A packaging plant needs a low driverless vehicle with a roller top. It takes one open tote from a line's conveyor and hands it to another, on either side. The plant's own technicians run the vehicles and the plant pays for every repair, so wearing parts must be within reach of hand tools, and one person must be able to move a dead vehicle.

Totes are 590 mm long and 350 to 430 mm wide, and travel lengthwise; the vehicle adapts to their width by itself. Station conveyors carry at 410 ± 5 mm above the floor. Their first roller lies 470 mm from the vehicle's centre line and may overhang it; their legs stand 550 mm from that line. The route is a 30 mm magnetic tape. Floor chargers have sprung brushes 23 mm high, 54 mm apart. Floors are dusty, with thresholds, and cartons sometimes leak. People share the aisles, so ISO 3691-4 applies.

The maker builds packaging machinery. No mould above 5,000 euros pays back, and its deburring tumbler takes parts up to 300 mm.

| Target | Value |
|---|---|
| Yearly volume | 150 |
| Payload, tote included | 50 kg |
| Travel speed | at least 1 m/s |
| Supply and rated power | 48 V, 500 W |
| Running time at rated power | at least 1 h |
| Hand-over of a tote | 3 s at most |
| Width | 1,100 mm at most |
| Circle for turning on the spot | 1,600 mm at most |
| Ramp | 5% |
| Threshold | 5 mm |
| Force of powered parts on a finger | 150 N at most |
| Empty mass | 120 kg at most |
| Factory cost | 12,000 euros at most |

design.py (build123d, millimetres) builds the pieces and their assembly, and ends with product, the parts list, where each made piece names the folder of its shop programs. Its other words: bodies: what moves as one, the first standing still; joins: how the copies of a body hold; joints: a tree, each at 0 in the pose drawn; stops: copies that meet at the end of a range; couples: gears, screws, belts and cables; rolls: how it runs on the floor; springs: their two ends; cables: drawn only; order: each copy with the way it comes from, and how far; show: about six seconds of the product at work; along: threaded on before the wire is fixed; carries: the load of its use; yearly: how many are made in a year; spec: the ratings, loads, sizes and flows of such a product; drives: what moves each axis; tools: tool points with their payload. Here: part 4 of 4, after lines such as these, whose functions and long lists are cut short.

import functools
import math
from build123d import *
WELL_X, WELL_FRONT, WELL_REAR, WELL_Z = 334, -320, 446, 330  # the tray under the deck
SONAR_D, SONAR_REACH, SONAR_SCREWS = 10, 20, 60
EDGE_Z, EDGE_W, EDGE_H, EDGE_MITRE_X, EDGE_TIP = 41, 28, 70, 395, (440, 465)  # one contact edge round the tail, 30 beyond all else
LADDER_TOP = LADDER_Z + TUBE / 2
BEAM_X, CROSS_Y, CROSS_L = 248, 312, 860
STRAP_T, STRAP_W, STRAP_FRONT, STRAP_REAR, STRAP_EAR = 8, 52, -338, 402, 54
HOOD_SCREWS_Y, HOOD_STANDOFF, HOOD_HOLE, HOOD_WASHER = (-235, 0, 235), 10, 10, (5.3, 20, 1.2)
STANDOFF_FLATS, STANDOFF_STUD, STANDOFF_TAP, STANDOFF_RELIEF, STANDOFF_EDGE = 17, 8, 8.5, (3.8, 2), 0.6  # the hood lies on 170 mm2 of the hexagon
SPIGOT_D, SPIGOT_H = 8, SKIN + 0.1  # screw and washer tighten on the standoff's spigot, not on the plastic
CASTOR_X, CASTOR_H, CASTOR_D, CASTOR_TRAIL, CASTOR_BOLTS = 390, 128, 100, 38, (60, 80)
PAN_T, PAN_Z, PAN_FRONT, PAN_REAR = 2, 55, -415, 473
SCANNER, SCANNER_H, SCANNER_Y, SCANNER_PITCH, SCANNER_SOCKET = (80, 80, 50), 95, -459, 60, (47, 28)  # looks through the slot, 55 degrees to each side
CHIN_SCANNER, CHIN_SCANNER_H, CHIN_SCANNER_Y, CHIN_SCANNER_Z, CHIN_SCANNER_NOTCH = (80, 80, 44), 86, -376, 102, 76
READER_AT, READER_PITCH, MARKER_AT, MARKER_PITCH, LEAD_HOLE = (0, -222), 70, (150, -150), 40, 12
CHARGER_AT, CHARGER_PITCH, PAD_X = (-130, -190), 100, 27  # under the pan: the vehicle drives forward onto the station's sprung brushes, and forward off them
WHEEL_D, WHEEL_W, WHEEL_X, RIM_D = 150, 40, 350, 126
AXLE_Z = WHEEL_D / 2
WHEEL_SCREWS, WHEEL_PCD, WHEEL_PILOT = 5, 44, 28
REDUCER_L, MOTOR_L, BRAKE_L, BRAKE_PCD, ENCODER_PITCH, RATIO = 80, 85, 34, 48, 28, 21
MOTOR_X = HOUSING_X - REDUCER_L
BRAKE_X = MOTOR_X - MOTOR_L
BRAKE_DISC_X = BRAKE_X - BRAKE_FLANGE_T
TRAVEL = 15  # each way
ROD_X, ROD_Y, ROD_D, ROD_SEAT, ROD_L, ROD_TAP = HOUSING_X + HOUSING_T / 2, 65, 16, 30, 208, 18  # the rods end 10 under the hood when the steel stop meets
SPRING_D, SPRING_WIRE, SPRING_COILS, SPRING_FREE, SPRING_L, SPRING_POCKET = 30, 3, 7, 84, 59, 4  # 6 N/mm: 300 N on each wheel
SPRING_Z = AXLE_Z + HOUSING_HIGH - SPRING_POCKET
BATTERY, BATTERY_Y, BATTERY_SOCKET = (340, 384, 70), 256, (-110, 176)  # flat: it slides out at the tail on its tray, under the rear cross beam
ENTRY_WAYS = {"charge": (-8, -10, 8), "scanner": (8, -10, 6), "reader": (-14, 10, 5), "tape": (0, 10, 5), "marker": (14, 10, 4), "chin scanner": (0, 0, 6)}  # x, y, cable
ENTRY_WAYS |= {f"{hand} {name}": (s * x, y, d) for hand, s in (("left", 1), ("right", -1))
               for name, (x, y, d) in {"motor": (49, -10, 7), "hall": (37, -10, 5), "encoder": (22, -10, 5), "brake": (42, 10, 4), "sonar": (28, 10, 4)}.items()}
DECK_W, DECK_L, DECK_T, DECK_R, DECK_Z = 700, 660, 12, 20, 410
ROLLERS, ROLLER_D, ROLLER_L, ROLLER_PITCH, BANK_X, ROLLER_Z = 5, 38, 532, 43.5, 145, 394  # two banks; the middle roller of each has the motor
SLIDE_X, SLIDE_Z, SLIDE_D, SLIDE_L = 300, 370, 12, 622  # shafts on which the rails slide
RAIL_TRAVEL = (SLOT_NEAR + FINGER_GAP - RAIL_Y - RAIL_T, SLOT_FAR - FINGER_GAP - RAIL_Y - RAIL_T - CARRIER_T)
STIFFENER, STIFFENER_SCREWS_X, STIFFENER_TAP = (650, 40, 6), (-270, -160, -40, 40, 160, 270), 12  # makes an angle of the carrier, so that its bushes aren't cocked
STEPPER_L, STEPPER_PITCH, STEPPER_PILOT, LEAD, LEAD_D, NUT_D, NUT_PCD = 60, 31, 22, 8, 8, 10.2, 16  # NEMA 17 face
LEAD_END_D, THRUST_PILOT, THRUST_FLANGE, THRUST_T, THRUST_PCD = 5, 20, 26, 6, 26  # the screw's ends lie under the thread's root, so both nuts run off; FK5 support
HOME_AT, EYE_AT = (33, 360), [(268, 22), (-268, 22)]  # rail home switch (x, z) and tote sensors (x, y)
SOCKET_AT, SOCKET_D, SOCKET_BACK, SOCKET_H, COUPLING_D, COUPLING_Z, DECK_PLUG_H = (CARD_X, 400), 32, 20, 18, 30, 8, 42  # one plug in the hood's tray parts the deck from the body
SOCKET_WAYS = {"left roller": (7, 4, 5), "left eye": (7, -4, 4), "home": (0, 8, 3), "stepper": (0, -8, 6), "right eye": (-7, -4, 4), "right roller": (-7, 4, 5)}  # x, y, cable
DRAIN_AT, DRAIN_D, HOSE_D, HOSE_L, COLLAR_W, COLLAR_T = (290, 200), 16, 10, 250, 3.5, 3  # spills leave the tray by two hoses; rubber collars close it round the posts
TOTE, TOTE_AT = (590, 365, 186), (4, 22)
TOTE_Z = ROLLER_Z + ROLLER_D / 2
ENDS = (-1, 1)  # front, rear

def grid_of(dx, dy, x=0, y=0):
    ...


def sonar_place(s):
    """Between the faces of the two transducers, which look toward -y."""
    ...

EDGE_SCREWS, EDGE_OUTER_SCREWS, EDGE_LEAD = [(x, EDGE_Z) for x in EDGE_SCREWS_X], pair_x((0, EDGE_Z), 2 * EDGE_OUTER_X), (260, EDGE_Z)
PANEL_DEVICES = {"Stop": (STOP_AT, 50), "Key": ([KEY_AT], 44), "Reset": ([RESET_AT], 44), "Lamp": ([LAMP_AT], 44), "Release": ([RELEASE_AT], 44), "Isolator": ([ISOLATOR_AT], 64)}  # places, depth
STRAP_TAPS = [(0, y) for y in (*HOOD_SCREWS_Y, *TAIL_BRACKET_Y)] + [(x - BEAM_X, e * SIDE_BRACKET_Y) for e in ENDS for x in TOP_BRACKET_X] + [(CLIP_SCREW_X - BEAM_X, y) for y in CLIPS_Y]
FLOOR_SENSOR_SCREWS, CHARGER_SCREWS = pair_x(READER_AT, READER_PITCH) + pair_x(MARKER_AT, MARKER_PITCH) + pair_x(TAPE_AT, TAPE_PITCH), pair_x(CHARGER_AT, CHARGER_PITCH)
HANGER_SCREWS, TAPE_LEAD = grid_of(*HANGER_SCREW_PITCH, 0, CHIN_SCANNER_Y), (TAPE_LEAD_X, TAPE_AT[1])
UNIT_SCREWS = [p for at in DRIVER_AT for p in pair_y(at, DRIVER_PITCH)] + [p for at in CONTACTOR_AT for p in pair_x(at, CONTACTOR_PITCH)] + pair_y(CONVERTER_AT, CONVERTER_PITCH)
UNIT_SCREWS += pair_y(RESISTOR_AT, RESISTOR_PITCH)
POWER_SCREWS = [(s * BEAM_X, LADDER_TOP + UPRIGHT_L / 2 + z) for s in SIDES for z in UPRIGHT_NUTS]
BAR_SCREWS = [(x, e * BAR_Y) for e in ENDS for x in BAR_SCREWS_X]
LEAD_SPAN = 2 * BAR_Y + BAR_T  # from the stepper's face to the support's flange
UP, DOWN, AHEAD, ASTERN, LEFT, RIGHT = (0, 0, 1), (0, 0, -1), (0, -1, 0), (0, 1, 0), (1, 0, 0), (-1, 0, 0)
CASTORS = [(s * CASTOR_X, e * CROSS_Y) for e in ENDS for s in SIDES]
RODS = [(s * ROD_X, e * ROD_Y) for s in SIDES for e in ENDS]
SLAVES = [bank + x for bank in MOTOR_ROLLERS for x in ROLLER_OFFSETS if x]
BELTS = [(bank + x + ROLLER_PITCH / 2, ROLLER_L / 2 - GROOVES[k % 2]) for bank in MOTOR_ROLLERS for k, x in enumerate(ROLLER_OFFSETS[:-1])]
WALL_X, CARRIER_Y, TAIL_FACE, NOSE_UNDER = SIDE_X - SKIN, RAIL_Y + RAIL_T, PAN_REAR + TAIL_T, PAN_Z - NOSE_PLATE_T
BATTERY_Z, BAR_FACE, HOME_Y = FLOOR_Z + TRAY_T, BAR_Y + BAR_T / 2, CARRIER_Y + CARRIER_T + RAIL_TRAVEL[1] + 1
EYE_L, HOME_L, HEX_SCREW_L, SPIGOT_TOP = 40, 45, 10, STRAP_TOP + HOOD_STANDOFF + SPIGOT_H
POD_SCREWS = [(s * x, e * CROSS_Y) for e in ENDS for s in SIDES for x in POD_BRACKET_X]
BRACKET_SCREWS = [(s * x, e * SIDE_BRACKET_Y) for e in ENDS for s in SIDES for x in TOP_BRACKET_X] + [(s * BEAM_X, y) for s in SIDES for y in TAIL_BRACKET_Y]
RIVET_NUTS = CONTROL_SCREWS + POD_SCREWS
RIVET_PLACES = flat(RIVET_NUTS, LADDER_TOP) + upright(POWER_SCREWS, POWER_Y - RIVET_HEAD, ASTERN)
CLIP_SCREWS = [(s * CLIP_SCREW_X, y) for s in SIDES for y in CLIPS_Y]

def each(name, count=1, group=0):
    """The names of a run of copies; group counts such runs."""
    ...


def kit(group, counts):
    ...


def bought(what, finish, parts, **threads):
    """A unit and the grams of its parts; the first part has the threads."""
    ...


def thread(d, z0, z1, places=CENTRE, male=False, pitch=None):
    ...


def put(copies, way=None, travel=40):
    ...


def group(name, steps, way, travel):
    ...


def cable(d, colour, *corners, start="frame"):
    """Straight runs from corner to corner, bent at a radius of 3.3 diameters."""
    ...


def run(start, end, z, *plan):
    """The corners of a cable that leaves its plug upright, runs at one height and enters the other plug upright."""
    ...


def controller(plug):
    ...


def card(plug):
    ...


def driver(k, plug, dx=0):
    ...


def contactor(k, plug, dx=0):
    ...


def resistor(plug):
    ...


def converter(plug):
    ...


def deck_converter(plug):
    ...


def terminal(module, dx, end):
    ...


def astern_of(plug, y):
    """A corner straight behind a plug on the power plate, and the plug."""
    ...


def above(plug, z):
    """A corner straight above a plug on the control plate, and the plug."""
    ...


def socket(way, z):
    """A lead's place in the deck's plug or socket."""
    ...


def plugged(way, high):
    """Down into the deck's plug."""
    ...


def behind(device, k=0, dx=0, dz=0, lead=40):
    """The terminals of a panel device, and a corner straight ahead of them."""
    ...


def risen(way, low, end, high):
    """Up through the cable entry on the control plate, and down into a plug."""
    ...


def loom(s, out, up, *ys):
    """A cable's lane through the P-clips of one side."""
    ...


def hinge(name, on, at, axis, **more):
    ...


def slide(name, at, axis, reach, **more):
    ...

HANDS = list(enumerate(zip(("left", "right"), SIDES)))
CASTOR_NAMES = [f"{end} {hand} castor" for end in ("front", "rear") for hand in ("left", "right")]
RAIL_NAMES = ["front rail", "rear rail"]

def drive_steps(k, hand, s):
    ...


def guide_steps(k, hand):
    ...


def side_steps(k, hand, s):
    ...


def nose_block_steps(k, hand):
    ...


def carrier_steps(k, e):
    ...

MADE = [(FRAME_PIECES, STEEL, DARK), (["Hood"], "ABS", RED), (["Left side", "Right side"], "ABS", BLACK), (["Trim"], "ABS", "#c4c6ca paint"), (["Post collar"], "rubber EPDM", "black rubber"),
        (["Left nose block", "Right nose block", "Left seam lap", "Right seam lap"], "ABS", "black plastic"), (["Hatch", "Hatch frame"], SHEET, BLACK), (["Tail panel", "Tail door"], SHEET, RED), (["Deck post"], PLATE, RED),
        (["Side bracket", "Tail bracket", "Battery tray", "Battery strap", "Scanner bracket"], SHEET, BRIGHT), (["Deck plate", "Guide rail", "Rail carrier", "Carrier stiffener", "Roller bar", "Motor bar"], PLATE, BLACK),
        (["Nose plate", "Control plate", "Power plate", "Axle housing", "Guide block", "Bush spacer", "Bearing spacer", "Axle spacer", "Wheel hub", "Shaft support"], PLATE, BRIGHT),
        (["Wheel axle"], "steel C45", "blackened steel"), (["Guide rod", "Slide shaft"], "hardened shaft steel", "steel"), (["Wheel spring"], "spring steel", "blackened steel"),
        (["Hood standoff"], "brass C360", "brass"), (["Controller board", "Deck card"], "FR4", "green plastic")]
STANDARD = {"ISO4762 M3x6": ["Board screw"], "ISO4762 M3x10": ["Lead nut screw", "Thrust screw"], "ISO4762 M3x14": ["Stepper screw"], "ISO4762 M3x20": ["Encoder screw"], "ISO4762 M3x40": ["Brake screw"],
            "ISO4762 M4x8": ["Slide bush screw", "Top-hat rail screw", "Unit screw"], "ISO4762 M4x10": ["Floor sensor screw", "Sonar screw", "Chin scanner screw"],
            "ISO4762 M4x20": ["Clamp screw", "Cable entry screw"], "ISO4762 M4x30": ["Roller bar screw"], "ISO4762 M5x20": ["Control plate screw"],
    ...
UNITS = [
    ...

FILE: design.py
    bought("gland lock nut M16 x 1.5, nylon", "black plastic", {"Drain nut": 1.3}, threads=thread(DRAIN_D, 0, 5, pitch=1.5), material="PA6"),
    bought("EPDM hose 10 x 14, 250 long", "black rubber", {"Drain hose": 23}, material="rubber EPDM"),
    bought("motor roller 38 x 532, 24 V 20 W brushless, planetary gears, brake and driver built in, torque capped at 1.3 N m, 18 m/min, two grooves", "stainless steel", {"Motor roller shell": 850, "Motor roller core": 1100}),
    bought("round drive belt 4 mm, endless, 180 long, stretched 6 %", "#d86a20 rubber", {"Round belt": 3}, material="TPU"),
    bought("conveyor roller 38 x 532, stainless, ball bearings, sprung 8 mm axle, two grooves", "stainless steel", {"Roller tube": 680, "Roller axle": 220}),
    bought("closed-loop stepper motor NEMA 17 x 34, 24 V 1.2 A, 0.22 N m, hollow 5 mm shaft with clamp, encoder and CAN driver built in", "black paint", {"Stepper": 270, "Stepper rotor": 65},
           threads=thread(3, 0, -7, grid_of(STEPPER_PITCH, STEPPER_PITCH))),
    bought("lead screw Tr8 x 8, four starts, right and left hand, 606 long, ends turned to 5 mm, with two flanged nuts", "steel", {"Twin screw": 190, "Lead nut": 12},
           threads=thread(5, LEAD_SPAN + THRUST_T, LEAD_SPAN + THRUST_T + 10, male=True)),
    bought("lead screw support unit FK5, fixed side, two angular contact bearings", "blackened steel", {"Screw support": 60, "Support sleeve": 10}),
    bought("inductive sensor M8 x 1, 2 mm on all metals, 24 V 0.3 W, PNP", "black plastic", {"Home sensor": 16}, threads=thread(8, 0, -HOME_L, male=True, pitch=1)),
    bought("diffuse photoelectric sensor M12 x 1, 24 V 0.5 W, PNP", "black plastic", {"Tote sensor": 22}, threads=thread(12, 0, -EYE_L, male=True, pitch=1)),
    bought("stacking tote 590 x 365 x 186", "#1457f0 plastic", {"Tote": 1700}, material="PP", prop=True),
    bought("foam tote liner", "white plastic", {"Tote liner": 600}, material="foam", prop=True),
    bought("carton 138 x 100 x 55", "#c9a35c paint", {"Carton": 150}, material="card", prop=True),
    bought("carton 135 x 132 x 55", "#c9a35c paint", {"Big carton": 200}, material="card", prop=True),
]
PIECES = {name: {"folder": name.lower().replace(" ", "_"), "material": material, "finish": finish} for names, material, finish in MADE for name in names}
PIECES |= {name: {"bought": size} for size, names in STANDARD.items() for name in names}
PIECES |= {name: entry for unit in UNITS for name, entry in unit.items()}
for finish, names in {"dark grey plastic": ["Castor wheel"], "brass": ["Plus pad", "Minus pad", "Lead nut"], "steel": ["Stepper rotor"], "zinc steel": ["Guide rail screw"],
                      "blackened steel": ["Home sensor nut", "Support screw", "Deck screw", "Hatch screw"]}.items():
    for name in names:
        PIECES[name]["finish"] = finish
PIECES["Deck plate"]["threads"] = thread(12, 0, DECK_T, EYE_AT, pitch=1)
PIECES["Top strap"]["threads"] = thread(5, -STRAP_T / 2, STRAP_T / 2, STRAP_TAPS)
PIECES["Hood standoff"]["threads"] = thread(5, -STANDOFF_RELIEF[1], -STANDOFF_STUD, male=True) + thread(5, HOOD_STANDOFF + SPIGOT_H, HOOD_STANDOFF + SPIGOT_H - STANDOFF_TAP)

BODIES, JOINTS, COUPLES, DRIVES, STOPS = {"frame": each("Cross beam")}, [], [], [], []
JOINS = [[f"Side beam-{k}", f"{other}", "weld"] for k in (1, 2) for other in ("Cross beam-1", "Cross beam-2", "Middle beam-1", "Floor pan-1", f"Spring seat-{k}")]
JOINS += [[f"Upright-{k + 1}", other, "weld"] for k in range(4) for other in (f"Cross beam-{k % 2 + 1}", f"Top strap-{k // 2 + 1}")]
JOINS += [[f"Castor pad-{k + 1}", f"Cross beam-{k // 2 + 1}", "weld"] for k in range(4)]
JOINS += [[copy, "Floor pan-1", "press"] for copy in each("Battery clinch nut", 4) + each("Scanner clinch nut", 4)] + [[copy, "Tail panel-1", "press"] for copy in each("Tail clinch nut", 4)]
JOINS += [[f"Tail clinch nut-{k + 5}", f"Tail bracket-{k + 1}", "press"] for k in range(2)]
JOINS += [[copy, "Hood-1", "glue"] for copy in ("Trim-1", "Left nose block-1", "Right nose block-1", *each("Post collar", 4))]
JOINS += [["Stepper rotor-1", "Twin screw-1", "clamp"]] + [[copy, "Deck plate-1", "press"] for copy in each("Rail stop", 2)] + [[f"Drain hose-{k}", f"Drain-{k}", "press"] for k in (1, 2)]
JOINS += [[copy, "Battery strap-1", "glue"] for copy in each("Battery pad", 2)]
JOINS += [[f"Rivet nut-{k + 1}", {-CROSS_Y: "Cross beam-1", 0: "Middle beam-1", CROSS_Y: "Cross beam-2"}[y], "crimp"] for k, (x, y) in enumerate(RIVET_NUTS)]  # set from above with a pulling tool
JOINS += [[f"Rivet nut-{len(RIVET_NUTS) + k + 1}", f"Upright-{2 + k // 2 * 2}", "crimp"] for k in range(len(POWER_SCREWS))]
ON_RAIL = ["Charge contactor-1", "Terminal block-1", "Circuit protector-1", "Radio-1", "Safety relay-1", "Precharge relay-1"]
JOINS += [[copy, "Top-hat rail-1", "snap"] for copy in ON_RAIL] + [[copy, "Short rail-1", "snap"] for copy in ("Breaker-1", "Fuse block-1")]
JOINS += [[copy, "Charging base-1", "glue"] for copy in ("Plus pad-1", "Minus pad-1")]  # moulded in by the unit's maker
JOINS += [[f"Post dowel-{k + 1}", f"Deck post-{k + 1}", "press"] for k in range(4)]
JOINS += [[f"Shaft support-{k + 1}", f"Slide shaft-{k // 2 + 1}", "clamp"] for k in range(4)]
JOINS += [["Tote liner-1", "Tote-1", "rests"], ["Carton-2", "Carton-1", "rests"]] + [[copy, "Tote liner-1", "rests"] for copy in ("Carton-1", "Carton-2", "Big carton-1")]

for k, (hand, s) in HANDS:
    n, shell = k + 1, f"{hand.capitalize()} side-1"
    suspension, wheel, rotor, rollers = (f"{hand} {what}" for what in ("suspension", "wheel", "rotor", "motor roller"))
    BODIES[suspension] = kit(k, {"Axle housing": 1, "Wheel bearing outer ring": 2, "Bearing spacer": 2, "Reducer case": 1, "Reducer screw": 4, "Motor stator": 1, "Motor screw": 4, "Brake body": 1,
                                 "Brake screw": 3, "Encoder case": 1, "Encoder screw": 2, "Guide rod": 2, "Rod screw": 2, "Lift rod": 1, "Rise stop": 1, "Lift nut": 1})
    BODIES[wheel] = kit(k, {"Wheel axle": 1, "Wheel bearing inner ring": 2, "Axle spacer": 1, "Axle circlip": 1, "Wheel hub": 1, "Tyre": 1, "Wheel screw": WHEEL_SCREWS, "Reducer output": 1, "Parallel key": 1})
    BODIES[rotor] = kit(k, {"Motor rotor": 1, "Reducer input": 1, "Brake disc": 1, "Encoder disc": 1})
    BODIES[rollers] = each("Motor roller shell", 1, k)
    JOINTS += [slide(suspension, (s * ROD_X, 0, LADDER_TOP), UP, (-TRAVEL, TRAVEL)), hinge(wheel, suspension, (s * WHEEL_X, 0, AXLE_Z), LEFT),
               hinge(rotor, suspension, (s * MOTOR_X, 0, AXLE_Z), LEFT), hinge(rollers, "frame", (s * BANK_X, 0, ROLLER_Z), ASTERN)]
    STOPS += [{"joint": suspension, "at": TRAVEL, "between": [f"Axle housing-{n}", f"Bump stop-{n}"]}, {"joint": suspension, "at": -TRAVEL, "between": [f"Lift nut-{n}", f"Guide block-{n}"]}]
    COUPLES += [{"follows": rotor, "drive": wheel, "ratio": RATIO, "between": [f"Reducer input-{n}", f"Reducer output-{n}"], "unit": True}]
    DRIVES += [{"joint": wheel, "by": [f"Motor stator-{n}", f"Motor rotor-{n}"], "rated": 12, "peak": 36, "speed": 3000 * 6 // RATIO, "brake": True},
               {"joint": rollers, "by": [f"Motor roller core-{n}", f"Motor roller shell-{n}"], "rated": 1.3, "peak": 1.3, "speed": 900, "brake": True}]  # 70 N and 18 m/min at the tube
    JOINS += [[f"Tyre-{n}", f"Wheel hub-{n}", "press"], [f"Axle circlip-{n}", f"Wheel axle-{n}", "snap"], [f"Parallel key-{n}", f"Reducer output-{n}", "press"],
              [f"Encoder disc-{n}", f"Motor rotor-{n}", "press"], [f"Nose insert-{2 - k}", f"{hand.capitalize()} nose block-1", "press"]]  # the inserts are melted in
    JOINS += [[copy, f"Wheel axle-{n}", "press"] for copy in each("Wheel bearing inner ring", 2, k)]
    JOINS += [[copy, shell, "glue"] for copy in kit(k, {"Side bracket": 4, "Hatch frame": 1}) + [f"{hand.capitalize()} seam lap-1"]]
    for name, count, holder in (("Hatch clinch nut", 4, f"Hatch frame-{n}"), ("Guide dowel", 2, f"Guide block-{n}"), ("Sonar insert", 2, f"{hand.capitalize()} nose block-1")):
        JOINS += [[copy, holder, "press"] for copy in each(name, count, k)]
    for near, far in ((1, 0), (2, 3)):  # the belts lead from the middle outward
        inner, outer = 4 * k + near + 1, 4 * k + far + 1
        COUPLES += [{"follows": f"roller {inner}", "drive": rollers, "between": [f"Roller tube-{inner}", f"Motor roller shell-{n}"], "belt": f"Round belt-{inner}"},
                    {"follows": f"roller {outer}", "drive": f"roller {inner}", "between": [f"Roller tube-{outer}", f"Roller tube-{inner}"], "belt": f"Round belt-{outer}"}]

for k, (name, (x, y)) in enumerate(zip(CASTOR_NAMES, CASTORS)):
    BODIES[name], BODIES[f"{name} wheel"] = each("Castor fork", 1, k), each("Castor wheel", 1, k)
    JOINTS += [hinge(name, "frame", (x, y, CASTOR_H), UP), hinge(f"{name} wheel", name, (x, y + CASTOR_TRAIL, CASTOR_D / 2), LEFT)]

for k, x in enumerate(SLAVES):
    BODIES[f"roller {k + 1}"] = each("Roller tube", 1, k)
    JOINTS += [hinge(f"roller {k + 1}", "frame", (x, 0, ROLLER_Z), ASTERN)]

for k, (name, e) in enumerate(zip(RAIL_NAMES, ENDS)):  # a positive travel opens the rails
    BODIES[name] = kit(k, {"Rail carrier": 1, "Carrier stiffener": 1, "Stiffener screw": len(STIFFENER_SCREWS_X), "Slide bush": 2, "Slide bush screw": 8, "Guide rail": 1, "Guide rail screw": 4, "Lead nut": 1, "Lead nut screw": 2})
    JOINTS += [slide(name, (0, e * CARRIER_Y, SLIDE_Z), (0, e, 0), RAIL_TRAVEL)]
BODIES["rail screw"] = ["Twin screw-1", "Stepper rotor-1", "Support sleeve-1", "Thrust nut-1"]
BODIES["tote"] = ["Tote-1", "Tote liner-1", "Carton-1", "Carton-2", "Big carton-1"]
JOINTS += [hinge("rail screw", "frame", (0, 0, SLIDE_Z), ASTERN), slide("tote", (*TOTE_AT, TOTE_Z), LEFT, (0, DECK_W), loose=True)]  # the rollers carry the tote off to either side by friction
COUPLES += [{"follows": "rail screw", "drive": "front rail", "ratio": 360 / LEAD, "between": ["Twin screw-1", "Lead nut-1"], "unit": True},
            {"follows": "rear rail", "drive": "rail screw", "ratio": LEAD / 360, "between": ["Lead nut-2", "Twin screw-1"], "unit": True}]
STOPS += [{"joint": "front rail", "at": at, "between": ["Rail carrier-1", pin]} for at, pin in zip(RAIL_TRAVEL, each("Rail stop", 2))]
# the screw's 20 degree lead doesn't lock, so a hand pushes the rails back when the power is off
DRIVES += [{"joint": "front rail", "by": ["Stepper-1", "Stepper rotor-1"], "rated": 90, "peak": 125, "speed": 20}]

ORDER = [put(["Cross beam-1"]), put(each("Side beam", 2), ASTERN), put(["Middle beam-1"], UP, 50), put(["Cross beam-2"], ASTERN),
         *group("pan", [put(["Floor pan-1"]), put(each("Battery clinch nut", 4) + each("Scanner clinch nut", 4), DOWN, 10)], DOWN, 60),
         put(each("Castor pad", 4), DOWN), put(each("Spring seat", 2), UP), put(each("Upright", 4), UP), put(each("Top strap", 2), UP),
         put(each("Rivet nut", len(RIVET_NUTS)), UP, 15), put(each("Rivet nut", len(RIVET_PLACES))[len(RIVET_NUTS):], ASTERN, 15),
         *[put(kit(k, {"Castor plate": 1, "Castor fork": 1, "Castor wheel": 1}), DOWN) for k in range(4)],
         put(each("Castor nut", 16)[::2], RIGHT, 25), put(each("Castor nut", 16)[1::2], LEFT, 25), put(each("Castor bolt", 16), UP, 30),
         *[step for k, (hand, s) in HANDS for step in guide_steps(k, hand)], put(each("Guide screw", 8), DOWN, 25), put(each("Bump stop", 2), DOWN, 25),
         *[step for k, (hand, s) in HANDS for step in drive_steps(k, hand, s)], put(each("Lift nut", 2), UP, 25),
         *group("nose", [put(["Nose plate-1"]), put(["Scanner-1"], UP), put(each("Scanner screw", 2), DOWN, 25)], AHEAD, 60), put(each("Nose plate screw", 4), UP, 20),
         *group("hung scanner", [put(["Scanner bracket-1"]), put(["Chin scanner-1"], DOWN, 50), put(each("Chin scanner screw", 2), UP, 15)], UP, 60), put(each("Scanner bracket screw", 4), UP, 15),
         put(["Card reader-1", "Marker sensor-1", "Tape sensor-1"], DOWN, 20), put(each("Floor sensor screw", len(FLOOR_SENSOR_SCREWS)), UP, 20),
         put(["Charging base-1", "Plus pad-1", "Minus pad-1"], DOWN, 20), put(each("Charger screw", 2), UP, 15),
         *group("controls", [put(["Control plate-1"]), put(["Top-hat rail-1"], UP), put(each("Top-hat rail screw", 2), UP, 15),
                             put(ON_RAIL, UP, 20),
                             put(each("Motor driver", 2) + each("Contactor", 2) + ["Converter-1", "Precharge resistor-1"], UP), put(each("Unit screw", len(UNIT_SCREWS)), UP, 20),
                             put(each("Board standoff", 4), UP, 10), put(["Controller board-1"], UP), put(each("Board screw", 4), UP, 10)], UP, 160), put(each("Control plate screw", 4), UP, 25),
         put(["Cable entry-1"], UP), put(each("Cable entry screw", 4), UP, 25),
         *group("power", [put(["Power plate-1"]), put(["Short rail-1"], ASTERN), put(each("Top-hat rail screw", 2, 1), ASTERN, 15), put(["Breaker-1", "Fuse block-1"], ASTERN, 20),
                          put(["Converter-2"], ASTERN), put(each("Unit screw", len(UNIT_SCREWS) + 2)[-2:], ASTERN, 20),
                          put(each("Board standoff", 4, 1), ASTERN, 10), put(["Deck card-1"], ASTERN), put(each("Board screw", 4, 1), ASTERN, 10)], ASTERN, 160), put(each("Control plate screw", 4, 1), ASTERN, 25),
         put(each("Loom clip", len(CLIP_SCREWS)), UP, 25), put(each("Loom clip washer", len(CLIP_SCREWS)), UP, 10), put(each("Loom clip screw", len(CLIP_SCREWS)), UP, 20),
         # The brackets are screwed to the frame first, and the sides bonded to them where they stand, so that the glue takes up the weldment's errors
         *[put(each("Side bracket", 2, k), UP, 50) for k in range(4)],
         *[step for k in range(2) for step in group(f"tail bracket {k + 1}", [put(each("Tail bracket", 1, k)), put([f"Tail clinch nut-{k + 5}"], AHEAD, 10)], UP, 50)],
         put(each("Bracket washer", len(BRACKET_SCREWS + POD_SCREWS)), UP, 10), put(each("Bracket screw", len(BRACKET_SCREWS)), UP, 20), put(each("Pod screw", len(POD_SCREWS)), UP, 25),
         *[step for k, (hand, s) in HANDS for step in side_steps(k, hand, s)],
         *group("tail", [put(["Tail panel-1"]), put(each("Tail clinch nut", 4), AHEAD, 10), put(each("Stop button", 2) + ["Key switch-1", "Reset button-1", "Status lamp-1", "Release switch-1", "Isolator handle-1"], ASTERN, 20),
                         put([copy for name, (places, depth) in PANEL_DEVICES.items() for copy in each(f"{name} block", len(places))], AHEAD, 20),
                         put(["Contact edge-1"], ASTERN, 60), put(each("Edge screw", 6)[4:], AHEAD, 15)], ASTERN, 80), put(each("Tail screw", 2), ASTERN, 15), put(each("Edge screw", 4), AHEAD, 15),
         *group("drawer", [put(["Battery tray-1"]), put(["Battery-1"], UP), *group("holder", [put(["Battery strap-1"]), put(each("Battery pad", 2), DOWN, 80)], UP, 80)], ASTERN, 500), put(each("Battery screw", 4), UP, 20),
         put(each("Hood standoff", 6), UP, 15),
         *group("bonnet", [put(["Hood-1"]), put(["Trim-1"], AHEAD), *[step for k, (hand, s) in HANDS for step in nose_block_steps(k, hand)],
                           put(["Deck socket-1", *each("Drain", 2)], UP), put(["Gland nut-1", *each("Drain nut", 2)], DOWN), put(each("Drain hose", 2), DOWN, 30)], UP, 360),
         put(each("Hood washer", 6), UP, 10), put(each("Hood screw", 6), UP, 15), put(each("Chin screw", 2), DOWN, 25),
         *[step for k in range(4) for step in group(f"post {k + 1}", [put(each("Deck post", 1, k)), put(each("Post dowel", 1, k), DOWN, 15)], UP, 90)], put(each("Post collar", 4), UP, 80),
         *group("deck", [put(["Motor bar-1"]), put(["Stepper-1", "Stepper rotor-1"], ASTERN, 20), put(each("Stepper screw", 4), AHEAD, 20), put(["Twin screw-1", *each("Lead nut", 2)], AHEAD, 80),
                         put(["Roller bar-1"], AHEAD), put(["Screw support-1", "Support sleeve-1"], AHEAD), put(each("Thrust screw", 4), AHEAD, 15), put(["Thrust nut-1"], AHEAD, 15),
                         *[put(kit(k, {"Motor roller shell": 1, "Motor roller core": 1}), UP) for k in range(2)], *[put(kit(k, {"Roller tube": 1, "Roller axle": 1}), UP) for k in range(len(SLAVES))],
                         {"put": each("Round belt", len(BELTS)), "in_place": "wound"},  # each roller takes its belts along as it drops into its notches
                         *group("plate", [put(["Deck plate-1"]), put(each("Rail stop", 2), DOWN, 15)], UP, 60), put(each("Roller bar screw", len(BAR_SCREWS)), DOWN, 35), put(each("Hexagon screw", 2), UP, 15),
                         *[step for k, e in enumerate(ENDS) for step in carrier_steps(k, e)], put(each("Shaft support", 4), DOWN), put(each("Support screw", 8), UP, 25),
                         put(each("Slide shaft", 2), AHEAD, 650), put(each("Clamp screw", 2), LEFT, 25), put(each("Clamp screw", 2, 1), RIGHT, 25), put(each("Guide rail", 2), UP, 50),
                         put(each("Guide rail screw", 4), AHEAD, 20), put(each("Guide rail screw", 4, 1), ASTERN, 20), put(["Home sensor-1"], ASTERN, 20), put(["Home sensor nut-1"], ASTERN, 30),
                         put(each("Tote sensor", 2), DOWN, 20), put(each("Tote sensor nut", 2), DOWN, 45)], UP, 80), put(each("Deck screw", 4), UP, 110), put(["Deck plug-1"], UP, 20),
         put(["Tail door-1"], ASTERN), put(each("Door screw", 4), ASTERN, 15),
         *[step for k, (hand, s) in HANDS for step in (put(each("Hatch", 1, k), (s, 0, 0), 60), put(each("Hatch screw", 4, k), (s, 0, 0), 15))],
         put(["Tote-1"], UP, 90), put(["Tote liner-1"], UP, 200), put(["Carton-1", "Big carton-1"], UP), put(["Carton-2"], UP, 80)]

BATTERY_PLUG, BATTERY_DATA = [(BATTERY_SOCKET[0] + x, BATTERY_Y + BATTERY_SOCKET[1], BATTERY_Z + BATTERY[2] + 16) for x in (-12, 12)]
SCANNER_PLUG, CHIN_SCANNER_PLUG = (SCANNER_SOCKET[0], SCANNER_Y + SCANNER_SOCKET[1], PAN_Z + SCANNER[2] / 2), (-SCANNER_SOCKET[0], CHIN_SCANNER_Y + SCANNER_SOCKET[1], CHIN_SCANNER_Z - CHIN_SCANNER[2] / 2)
WELL_RUN = WELL_Z + 3
CABLES = [
    # Power
    cable(9, "orange", BATTERY_PLUG, (*BATTERY_PLUG[:2], 178), (-228, BATTERY_PLUG[1], 178), (-228, 366, 190), *behind("Isolator", dz=-14, lead=43)[::-1]),
    cable(9, "orange", *behind("Isolator", dz=14), (-236, 369, 225), (-236, 444, 212), *astern_of(terminal("breaker", -8, -1), 444)),
    cable(9, "orange", *astern_of(terminal("breaker", -8, 1), 444)[::-1], *loom(-1, 4.4, 0, 444, -140), *above(terminal("terminals", -10, -1), 310)),
    cable(8, "orange", (*CHARGER_AT, PAN_Z + 12), (*CHARGER_AT, 100), (-60, -222, 100), *risen("charge", 100, terminal("charger", 8, 1), 262)),
    cable(6, "orange", *run(terminal("charger", 0, -1), terminal("terminals", -20, 1), 276, (-85, -262))),
    cable(4, "orange", *astern_of(terminal("breaker", 9, 1), 422)[::-1], *astern_of(terminal("fuses", -18, -1), 422)),
    cable(6, "orange", *astern_of(terminal("fuses", -18, 1), 412)[::-1], (-170, 412, 300), *loom(-1, -0.2, -5.9, 400, -122), *above(converter("in"), 280)),
    cable(5, "red", *run(terminal("terminals", 20, -1), contactor(1, "in"), 284)),
    cable(5, "red", *run(contactor(1, "out", 3), contactor(0, "in", 3), 262)),
    cable(5, "red", *run(contactor(0, "out", 3), driver(0, "supply", 6), 262, (186, -140))),
    cable(3, "red", *run(contactor(1, "out", -4), terminal("precharge", -4, 1), 260)),
    cable(3, "red", *run(terminal("precharge", 2, 1), resistor("a"), 240)),
    cable(3, "red", *run(resistor("b"), contactor(0, "out", -4), 254)),
    cable(5, "black", *run(terminal("terminals", 8, -1), driver(0, "supply", -6), 292, (120, -215))),
    cable(8, "orange", *run(driver(0, "link"), driver(1, "supply"), 256, (110, 5), (-110, 5))),
    cable(6, "orange", *above(driver(1, "link"), 314)[::-1], *loom(-1, -0.2, 5.9, 10, 420), (-115, 432, 314), *astern_of(terminal("fuses", 18, 1), 432)),
    cable(6, "orange", *astern_of(terminal("fuses", 18, -1), 410)[::-1], *astern_of(deck_converter("in"), 410)),
    cable(6, "blue", *astern_of(deck_converter("out"), 450)[::-1], *astern_of(terminal("fuses", 0, 1), 450)),
    cable(6, "blue", *astern_of(terminal("fuses", 0, -1), 428)[::-1], *astern_of(card("supply"), 428)),
    cable(6, "blue", *run(converter("out"), terminal("protector", 0, -1), 274, (-45, -245))),
    cable(5, "blue", *run(terminal("protector", -3, 1), controller("supply"), 246, (-76, -188), (-76, -140))),
    cable(4, "blue", *run(terminal("protector", 3, 1), terminal("relay", -30, 1), 262)),
    # Charge interlock: from the controller through the isolator's auxiliary contact to the contactor's coil
    cable(4, "blue", *above(controller("charge"), 288)[::-1], *loom(-1, -6.9, 0, 40, 368), (-196, 385, 265), *behind("Isolator", dx=16, dz=22, lead=20)[::-1]),
    cable(4, "blue", *behind("Isolator", dx=-16, dz=22, lead=29), (-212, 372, 262), *loom(-1, -4.9, -4.9, 364, -104), *above(terminal("charger", -10, 1), 296)),
    # Control
    cable(4, "grey", BATTERY_DATA, (*BATTERY_DATA[:2], 165), (-62, 442, 215), (-62, 400, 314), *loom(-1, -4.9, 4.9, 380, 30), *above(controller("battery"), 298)),
    cable(5, "grey", *above(controller("deck"), 290)[::-1], *loom(1, -5.6, 2, 30, 385), (150, 385, 290), *astern_of(card("bus"), 385)),
    cable(5, "grey", *run(terminal("radio", 0, 1), controller("radio"), 240, (29, -180))),
    cable(6, "grey", *behind("Lamp", dz=8, lead=50), (225, 379, 220), *loom(1, -3.5, -4, 400, 30), *above(controller("panel"), 280)),
    cable(4, "grey", *behind("Lamp", dx=8, dz=-10, lead=25), *behind("Key", dx=8, dz=-10, lead=25)[::-1]),
    # Safety
    cable(4, "blue", *run(terminal("relay", 15, -1), contactor(1, "coil"), 276, (172, -303))),

    cable(4, "blue", *run(terminal("relay", 22.5, -1), contactor(0, "coil"), 266, (195, -315), (200, -225))),
    cable(3, "blue", *run(terminal("relay", 30, -1), terminal("precharge", 6, -1), 250)),
    cable(4, "yellow", *run(terminal("relay", 7.5, -1), contactor(1, "mirror", 3), 300)),
    cable(4, "yellow", *run(contactor(1, "mirror", -3), contactor(0, "mirror"), 274)),
    cable(5, "yellow", *run(terminal("relay", 30, 1), driver(0, "speed"), 284)),
    cable(5, "yellow", *run(terminal("relay", 22.5, 1), driver(0, "safe"), 299)),
    cable(5, "yellow", *run(terminal("relay", -22.5, 1), driver(1, "speed"), 286)),
    cable(5, "yellow", *run(terminal("relay", -15, 1), driver(1, "safe"), 294)),
    cable(6, "blue", *run(terminal("relay", 11, 1), controller("safety"), 302)),
    cable(6, "yellow", *behind("Stop", dz=8, lead=34), (260, 389, 298), *loom(1, 3.5, -4, 389, -200), *above(terminal("relay", -4, -1), 305)),
    cable(5, "yellow", *behind("Stop", dz=-8, lead=22), (275, 401, 287), (275, 460, 310), (-275, 460, 310), (-275, 401, 287), *behind("Stop", 1, dz=-8, lead=22)[::-1]),
    cable(4, "yellow", (EDGE_LEAD[0], TAIL_FACE, EDGE_Z), (EDGE_LEAD[0], 440, EDGE_Z), (212, 440, 200), *loom(1, 5.8, 2, 440, -170), *above(terminal("relay", -11.5, -1), 312)),
    cable(4, "yellow", *behind("Reset", dz=8), (200, 395, 245), *loom(1, 0, 5, 420, -130), *above(terminal("relay", -19, -1), 318)),
    cable(4, "yellow", *behind("Release", dz=10, lead=25), *behind("Reset", dz=-10, lead=25)[::-1]),
    cable(6, "yellow", SCANNER_PLUG, (80, *SCANNER_PLUG[1:]), (80, -330, 104), (20, -240, 110), *risen("scanner", 110, terminal("relay", 3, 1), 274)),
    cable(6, "yellow", CHIN_SCANNER_PLUG, (-80, *CHIN_SCANNER_PLUG[1:]), (-80, -290, 112), (0, -230, 118), *risen("chin scanner", 118, terminal("relay", -6, 1), 280)),
    # Floor sensors
    cable(5, "grey", (*TAPE_LEAD, PAN_Z), (*TAPE_LEAD, 80), *risen("tape", 80, controller("tape"), 222)),
    cable(5, "grey", (*READER_AT, PAN_Z), (*READER_AT, 92), *risen("reader", 92, controller("reader"), 222)),
    cable(4, "grey", (*MARKER_AT, PAN_Z), (*MARKER_AT, 72), *risen("marker", 72, controller("marker"), 222)),
    # Rail drive
    cable(6, "black", (26, BAR_FACE + STEPPER_L - 11, SLIDE_Z), (60, BAR_FACE + STEPPER_L - 11, SLIDE_Z), (80, 355, 393), *plugged("stepper", 393)),
    cable(3, "black", (HOME_AT[0], HOME_Y + HOME_L + 6, HOME_AT[1]), (HOME_AT[0], 316, HOME_AT[1]), (60, 340, 350), (60, 428, 350), (75, 428, 386), *plugged("home", 386)),
]
for k, (hand, s) in HANDS:
    for name, colour, x, y, up, low, end, high in (("motor", "orange", MOTOR_X - 35, 41, 5, 100, driver(k, "motor"), 254), ("hall", "grey", MOTOR_X - 65, 41, 5, 88, driver(k, "hall"), 268),
                                                   ("encoder", "grey", BRAKE_X - BRAKE_L - 8, 24, 5, 120, driver(k, "encoder"), 277), ("brake", "black", BRAKE_DISC_X - 16, 32, 1, 110, controller(f"{hand} brake"), 222)):
        way = f"{hand} {name}"
        CABLES.append(cable(ENTRY_WAYS[way][2], colour, (s * x, -y, AXLE_Z + up), (s * x, -115, AXLE_Z + up), *risen(way, low, end, high), start=f"{hand} suspension"))
    sonar, roller, eye = [tuple((sonar_place(s) * Pos(0, SONAR_REACH + y)).position) for y in (16, 50)], (s * BANK_X, ROLLER_L / 2 + 16, ROLLER_Z), (*EYE_AT[k], DECK_Z - EYE_L - 6)
    CABLES += [cable(5, "grey", *run(controller(f"{hand} driver"), driver(k, "bus"), 244)),
               cable(4, "grey", *sonar, (s * 240, -380, 126), (s * 30, -215, 126), *risen(f"{hand} sonar", 126, controller(f"{hand} sonar"), 222)),
               cable(5, "black", roller, (roller[0], 340, ROLLER_Z), (SOCKET_AT[0] + s * 55, 400, 392), *plugged(f"{hand} roller", 392)),
               cable(4, "black", *above(eye, WELL_RUN)[::-1], (s * 200, 100, WELL_RUN), (s * 200, 345, WELL_RUN), (SOCKET_AT[0] + s * 60, 385, WELL_RUN), (SOCKET_AT[0] + s * 40, 390, 386), *plugged(f"{hand} eye", 386))]
# The socket's leads: down, and forward into the deck card
for way, low, y in (("left roller", 290, 395), ("right roller", 290, 395), ("left eye", 294, 376), ("right eye", 294, 376), ("stepper", 284, 385), ("home", 280, 408)):
    CABLES.append(cable(SOCKET_WAYS[way][2], "black", socket(way, WELL_Z - SOCKET_BACK), socket(way, low), *astern_of(card(way), y)))

product = {
    "name": "Roller-top AGV",
    "yearly": 150,
    "pieces": PIECES,
    "bodies": BODIES,
    "joins": JOINS,
    "joints": JOINTS,
    "stops": STOPS,
    "couples": COUPLES,
    "springs": [{"copy": f"Wheel spring-{k + 1}", "from": ["frame", (x, y, SPRING_Z + SPRING_L)], "to": [f"{HANDS[k // 2][1][0]} suspension", (x, y, SPRING_Z)]} for k, (x, y) in enumerate(RODS)],
    "rolls": {"along": AHEAD, "wheels": [["left wheel", "Tyre-1"], ["right wheel", "Tyre-2"]] + [[f"{name} wheel", f"Castor wheel-{k + 1}"] for k, name in enumerate(CASTOR_NAMES)]},
    "drives": DRIVES,
    "tools": [{"on": "Deck plate-1", "at": (0, 0, TOTE_Z), "payload_kg": 50}],
    "carries": [{"on": each("Roller tube", len(SLAVES)) + each("Motor roller shell", 2), "newtons": 500}],
    # Rails
    #   48 V, 15 A, 40 A for seconds: battery (40 A fuse) > isolator > 25 A breaker > terminal block (4 mm2) and fuse block
    #   48 V charge, 20 A: pads > charge contactor > terminal block. The controller closes it only on the station's card and opens it before it leaves, so the pads are dead elsewhere;
    #       its coil runs through the isolator's auxiliary contact, so the open isolator cuts the charger off too
    #   48 V switched, 2 x 16 A peak: terminal block > two contactors in series > left driver > right driver > 10 A fuse > deck converter (2.5 mm2);
    #       precharge relay and resistor bridge the second contactor for 0.3 s at the start only (2.6 A at most), so either contactor alone breaks the rail
    #   24 V logic, 15 A for 4: 6 A fuse > converter > circuit protector > 3 A to the controller board (with the brakes and the logic of drivers, stepper and deck card),
    #       3 A to the safety controller (with both scanners and the coils); 0.5 mm2
    #   24 V deck, 15 A for 4.5, at the start too, as the rollers' drivers cap their torque: deck converter > 8 A fuse > deck card > motor rollers and stepper; from 26.6 V the card's chopper burns what the rollers give back (41 W for 40)
    #   5 V 0.5 A and 3.3 V 0.3 A: regulators on the controller board and on the deck card. Their surge diodes clamp at 42 V, and all that lies behind them on the boards bears 50 V or more
    # Wheel motors, Hall sensors, encoders: their driver, one cable each, gripped in the cable entry and free from there down to the suspension; the drivers hang on the controller's CAN bus,
    #   and pass the encoder's and the Hall sensors' lines on to the safety controller, which compares the two for each wheel's safe speed
    # Wheel brakes, charge contactor, status lamp, horn: switched outputs of the controller; sonars, marker sensor, key switch: its opto inputs; tape sensor, battery's gauge: CAN; card reader, radio: RS-485, each with a TVS array at its plug
    #   The brakes have no other feed than a safe output of the safety controller; a TVS in series with each coil's diode lets them close fast. Firmware comes by radio and CAN
    # Motor rollers (with their brakes), stepper, home and tote sensors: through the deck's plug to the deck card, which hangs on the CAN bus
    # Stop buttons in series, tail edge: the safety controller drops both contactors and the brakes, until the reset button is pressed and all three mirror contacts are closed
    # Either scanner: the drivers ramp down by themselves (safe stop 1), watched by the safety controller. At standstill, or at once if a wheel leaves the ramp, it takes the torque off and drops the brakes.
    #   It lets the vehicle go on, after the horn, 2 s after both fields are clear
    # Fields: the safety controller picks them from the two safe wheel speeds, by a pair of complementary lines whose switching the scanners check; the processor has no part in it.
    #   At 1.12 m/s the stop takes 0.44 m, or 0.8 m down a dusty ramp. The field of the scanner behind the slot reaches 1.05 m ahead,
    #   the low scanner's 0.5 m, short of a ramp's slope; both reach 0.1 m beyond the pods and widen in bends, and the short one for stations holds only under 0.3 m/s. Neither scanner is ever muted
    # The vehicle runs forward; astern the safe limit is 0.2 m/s, from which it stops in 27 mm. While the wheels turn opposite ways it is 0.1 m/s, so that the tail's corners swing at 0.19
    # The release key springs back, and its two contacts go to the safety controller alone. Held from standstill, it takes the torque off and lifts the brakes past the processor;
    #   a stop button, the tail edge or 0.3 m/s drops them again. With a flat battery the lift nuts raise the wheels. There is no fan
    "cables": CABLES,
    "order": ORDER,
    "show": [{"move": {"roll": 500, "front rail": 42}, "seconds": 2.5},
             {"move": {"left motor roller": 600, "right motor roller": 600, "tote": 200}, "seconds": 1}, {"move": {"left motor roller": 0, "right motor roller": 0, "tote": 0}, "seconds": 1},
             {"move": {"front rail": 0, "roll": 0}, "seconds": 2.5}],
    "spec": {"grams": 100000, "volts": 48, "watts": 500},
}
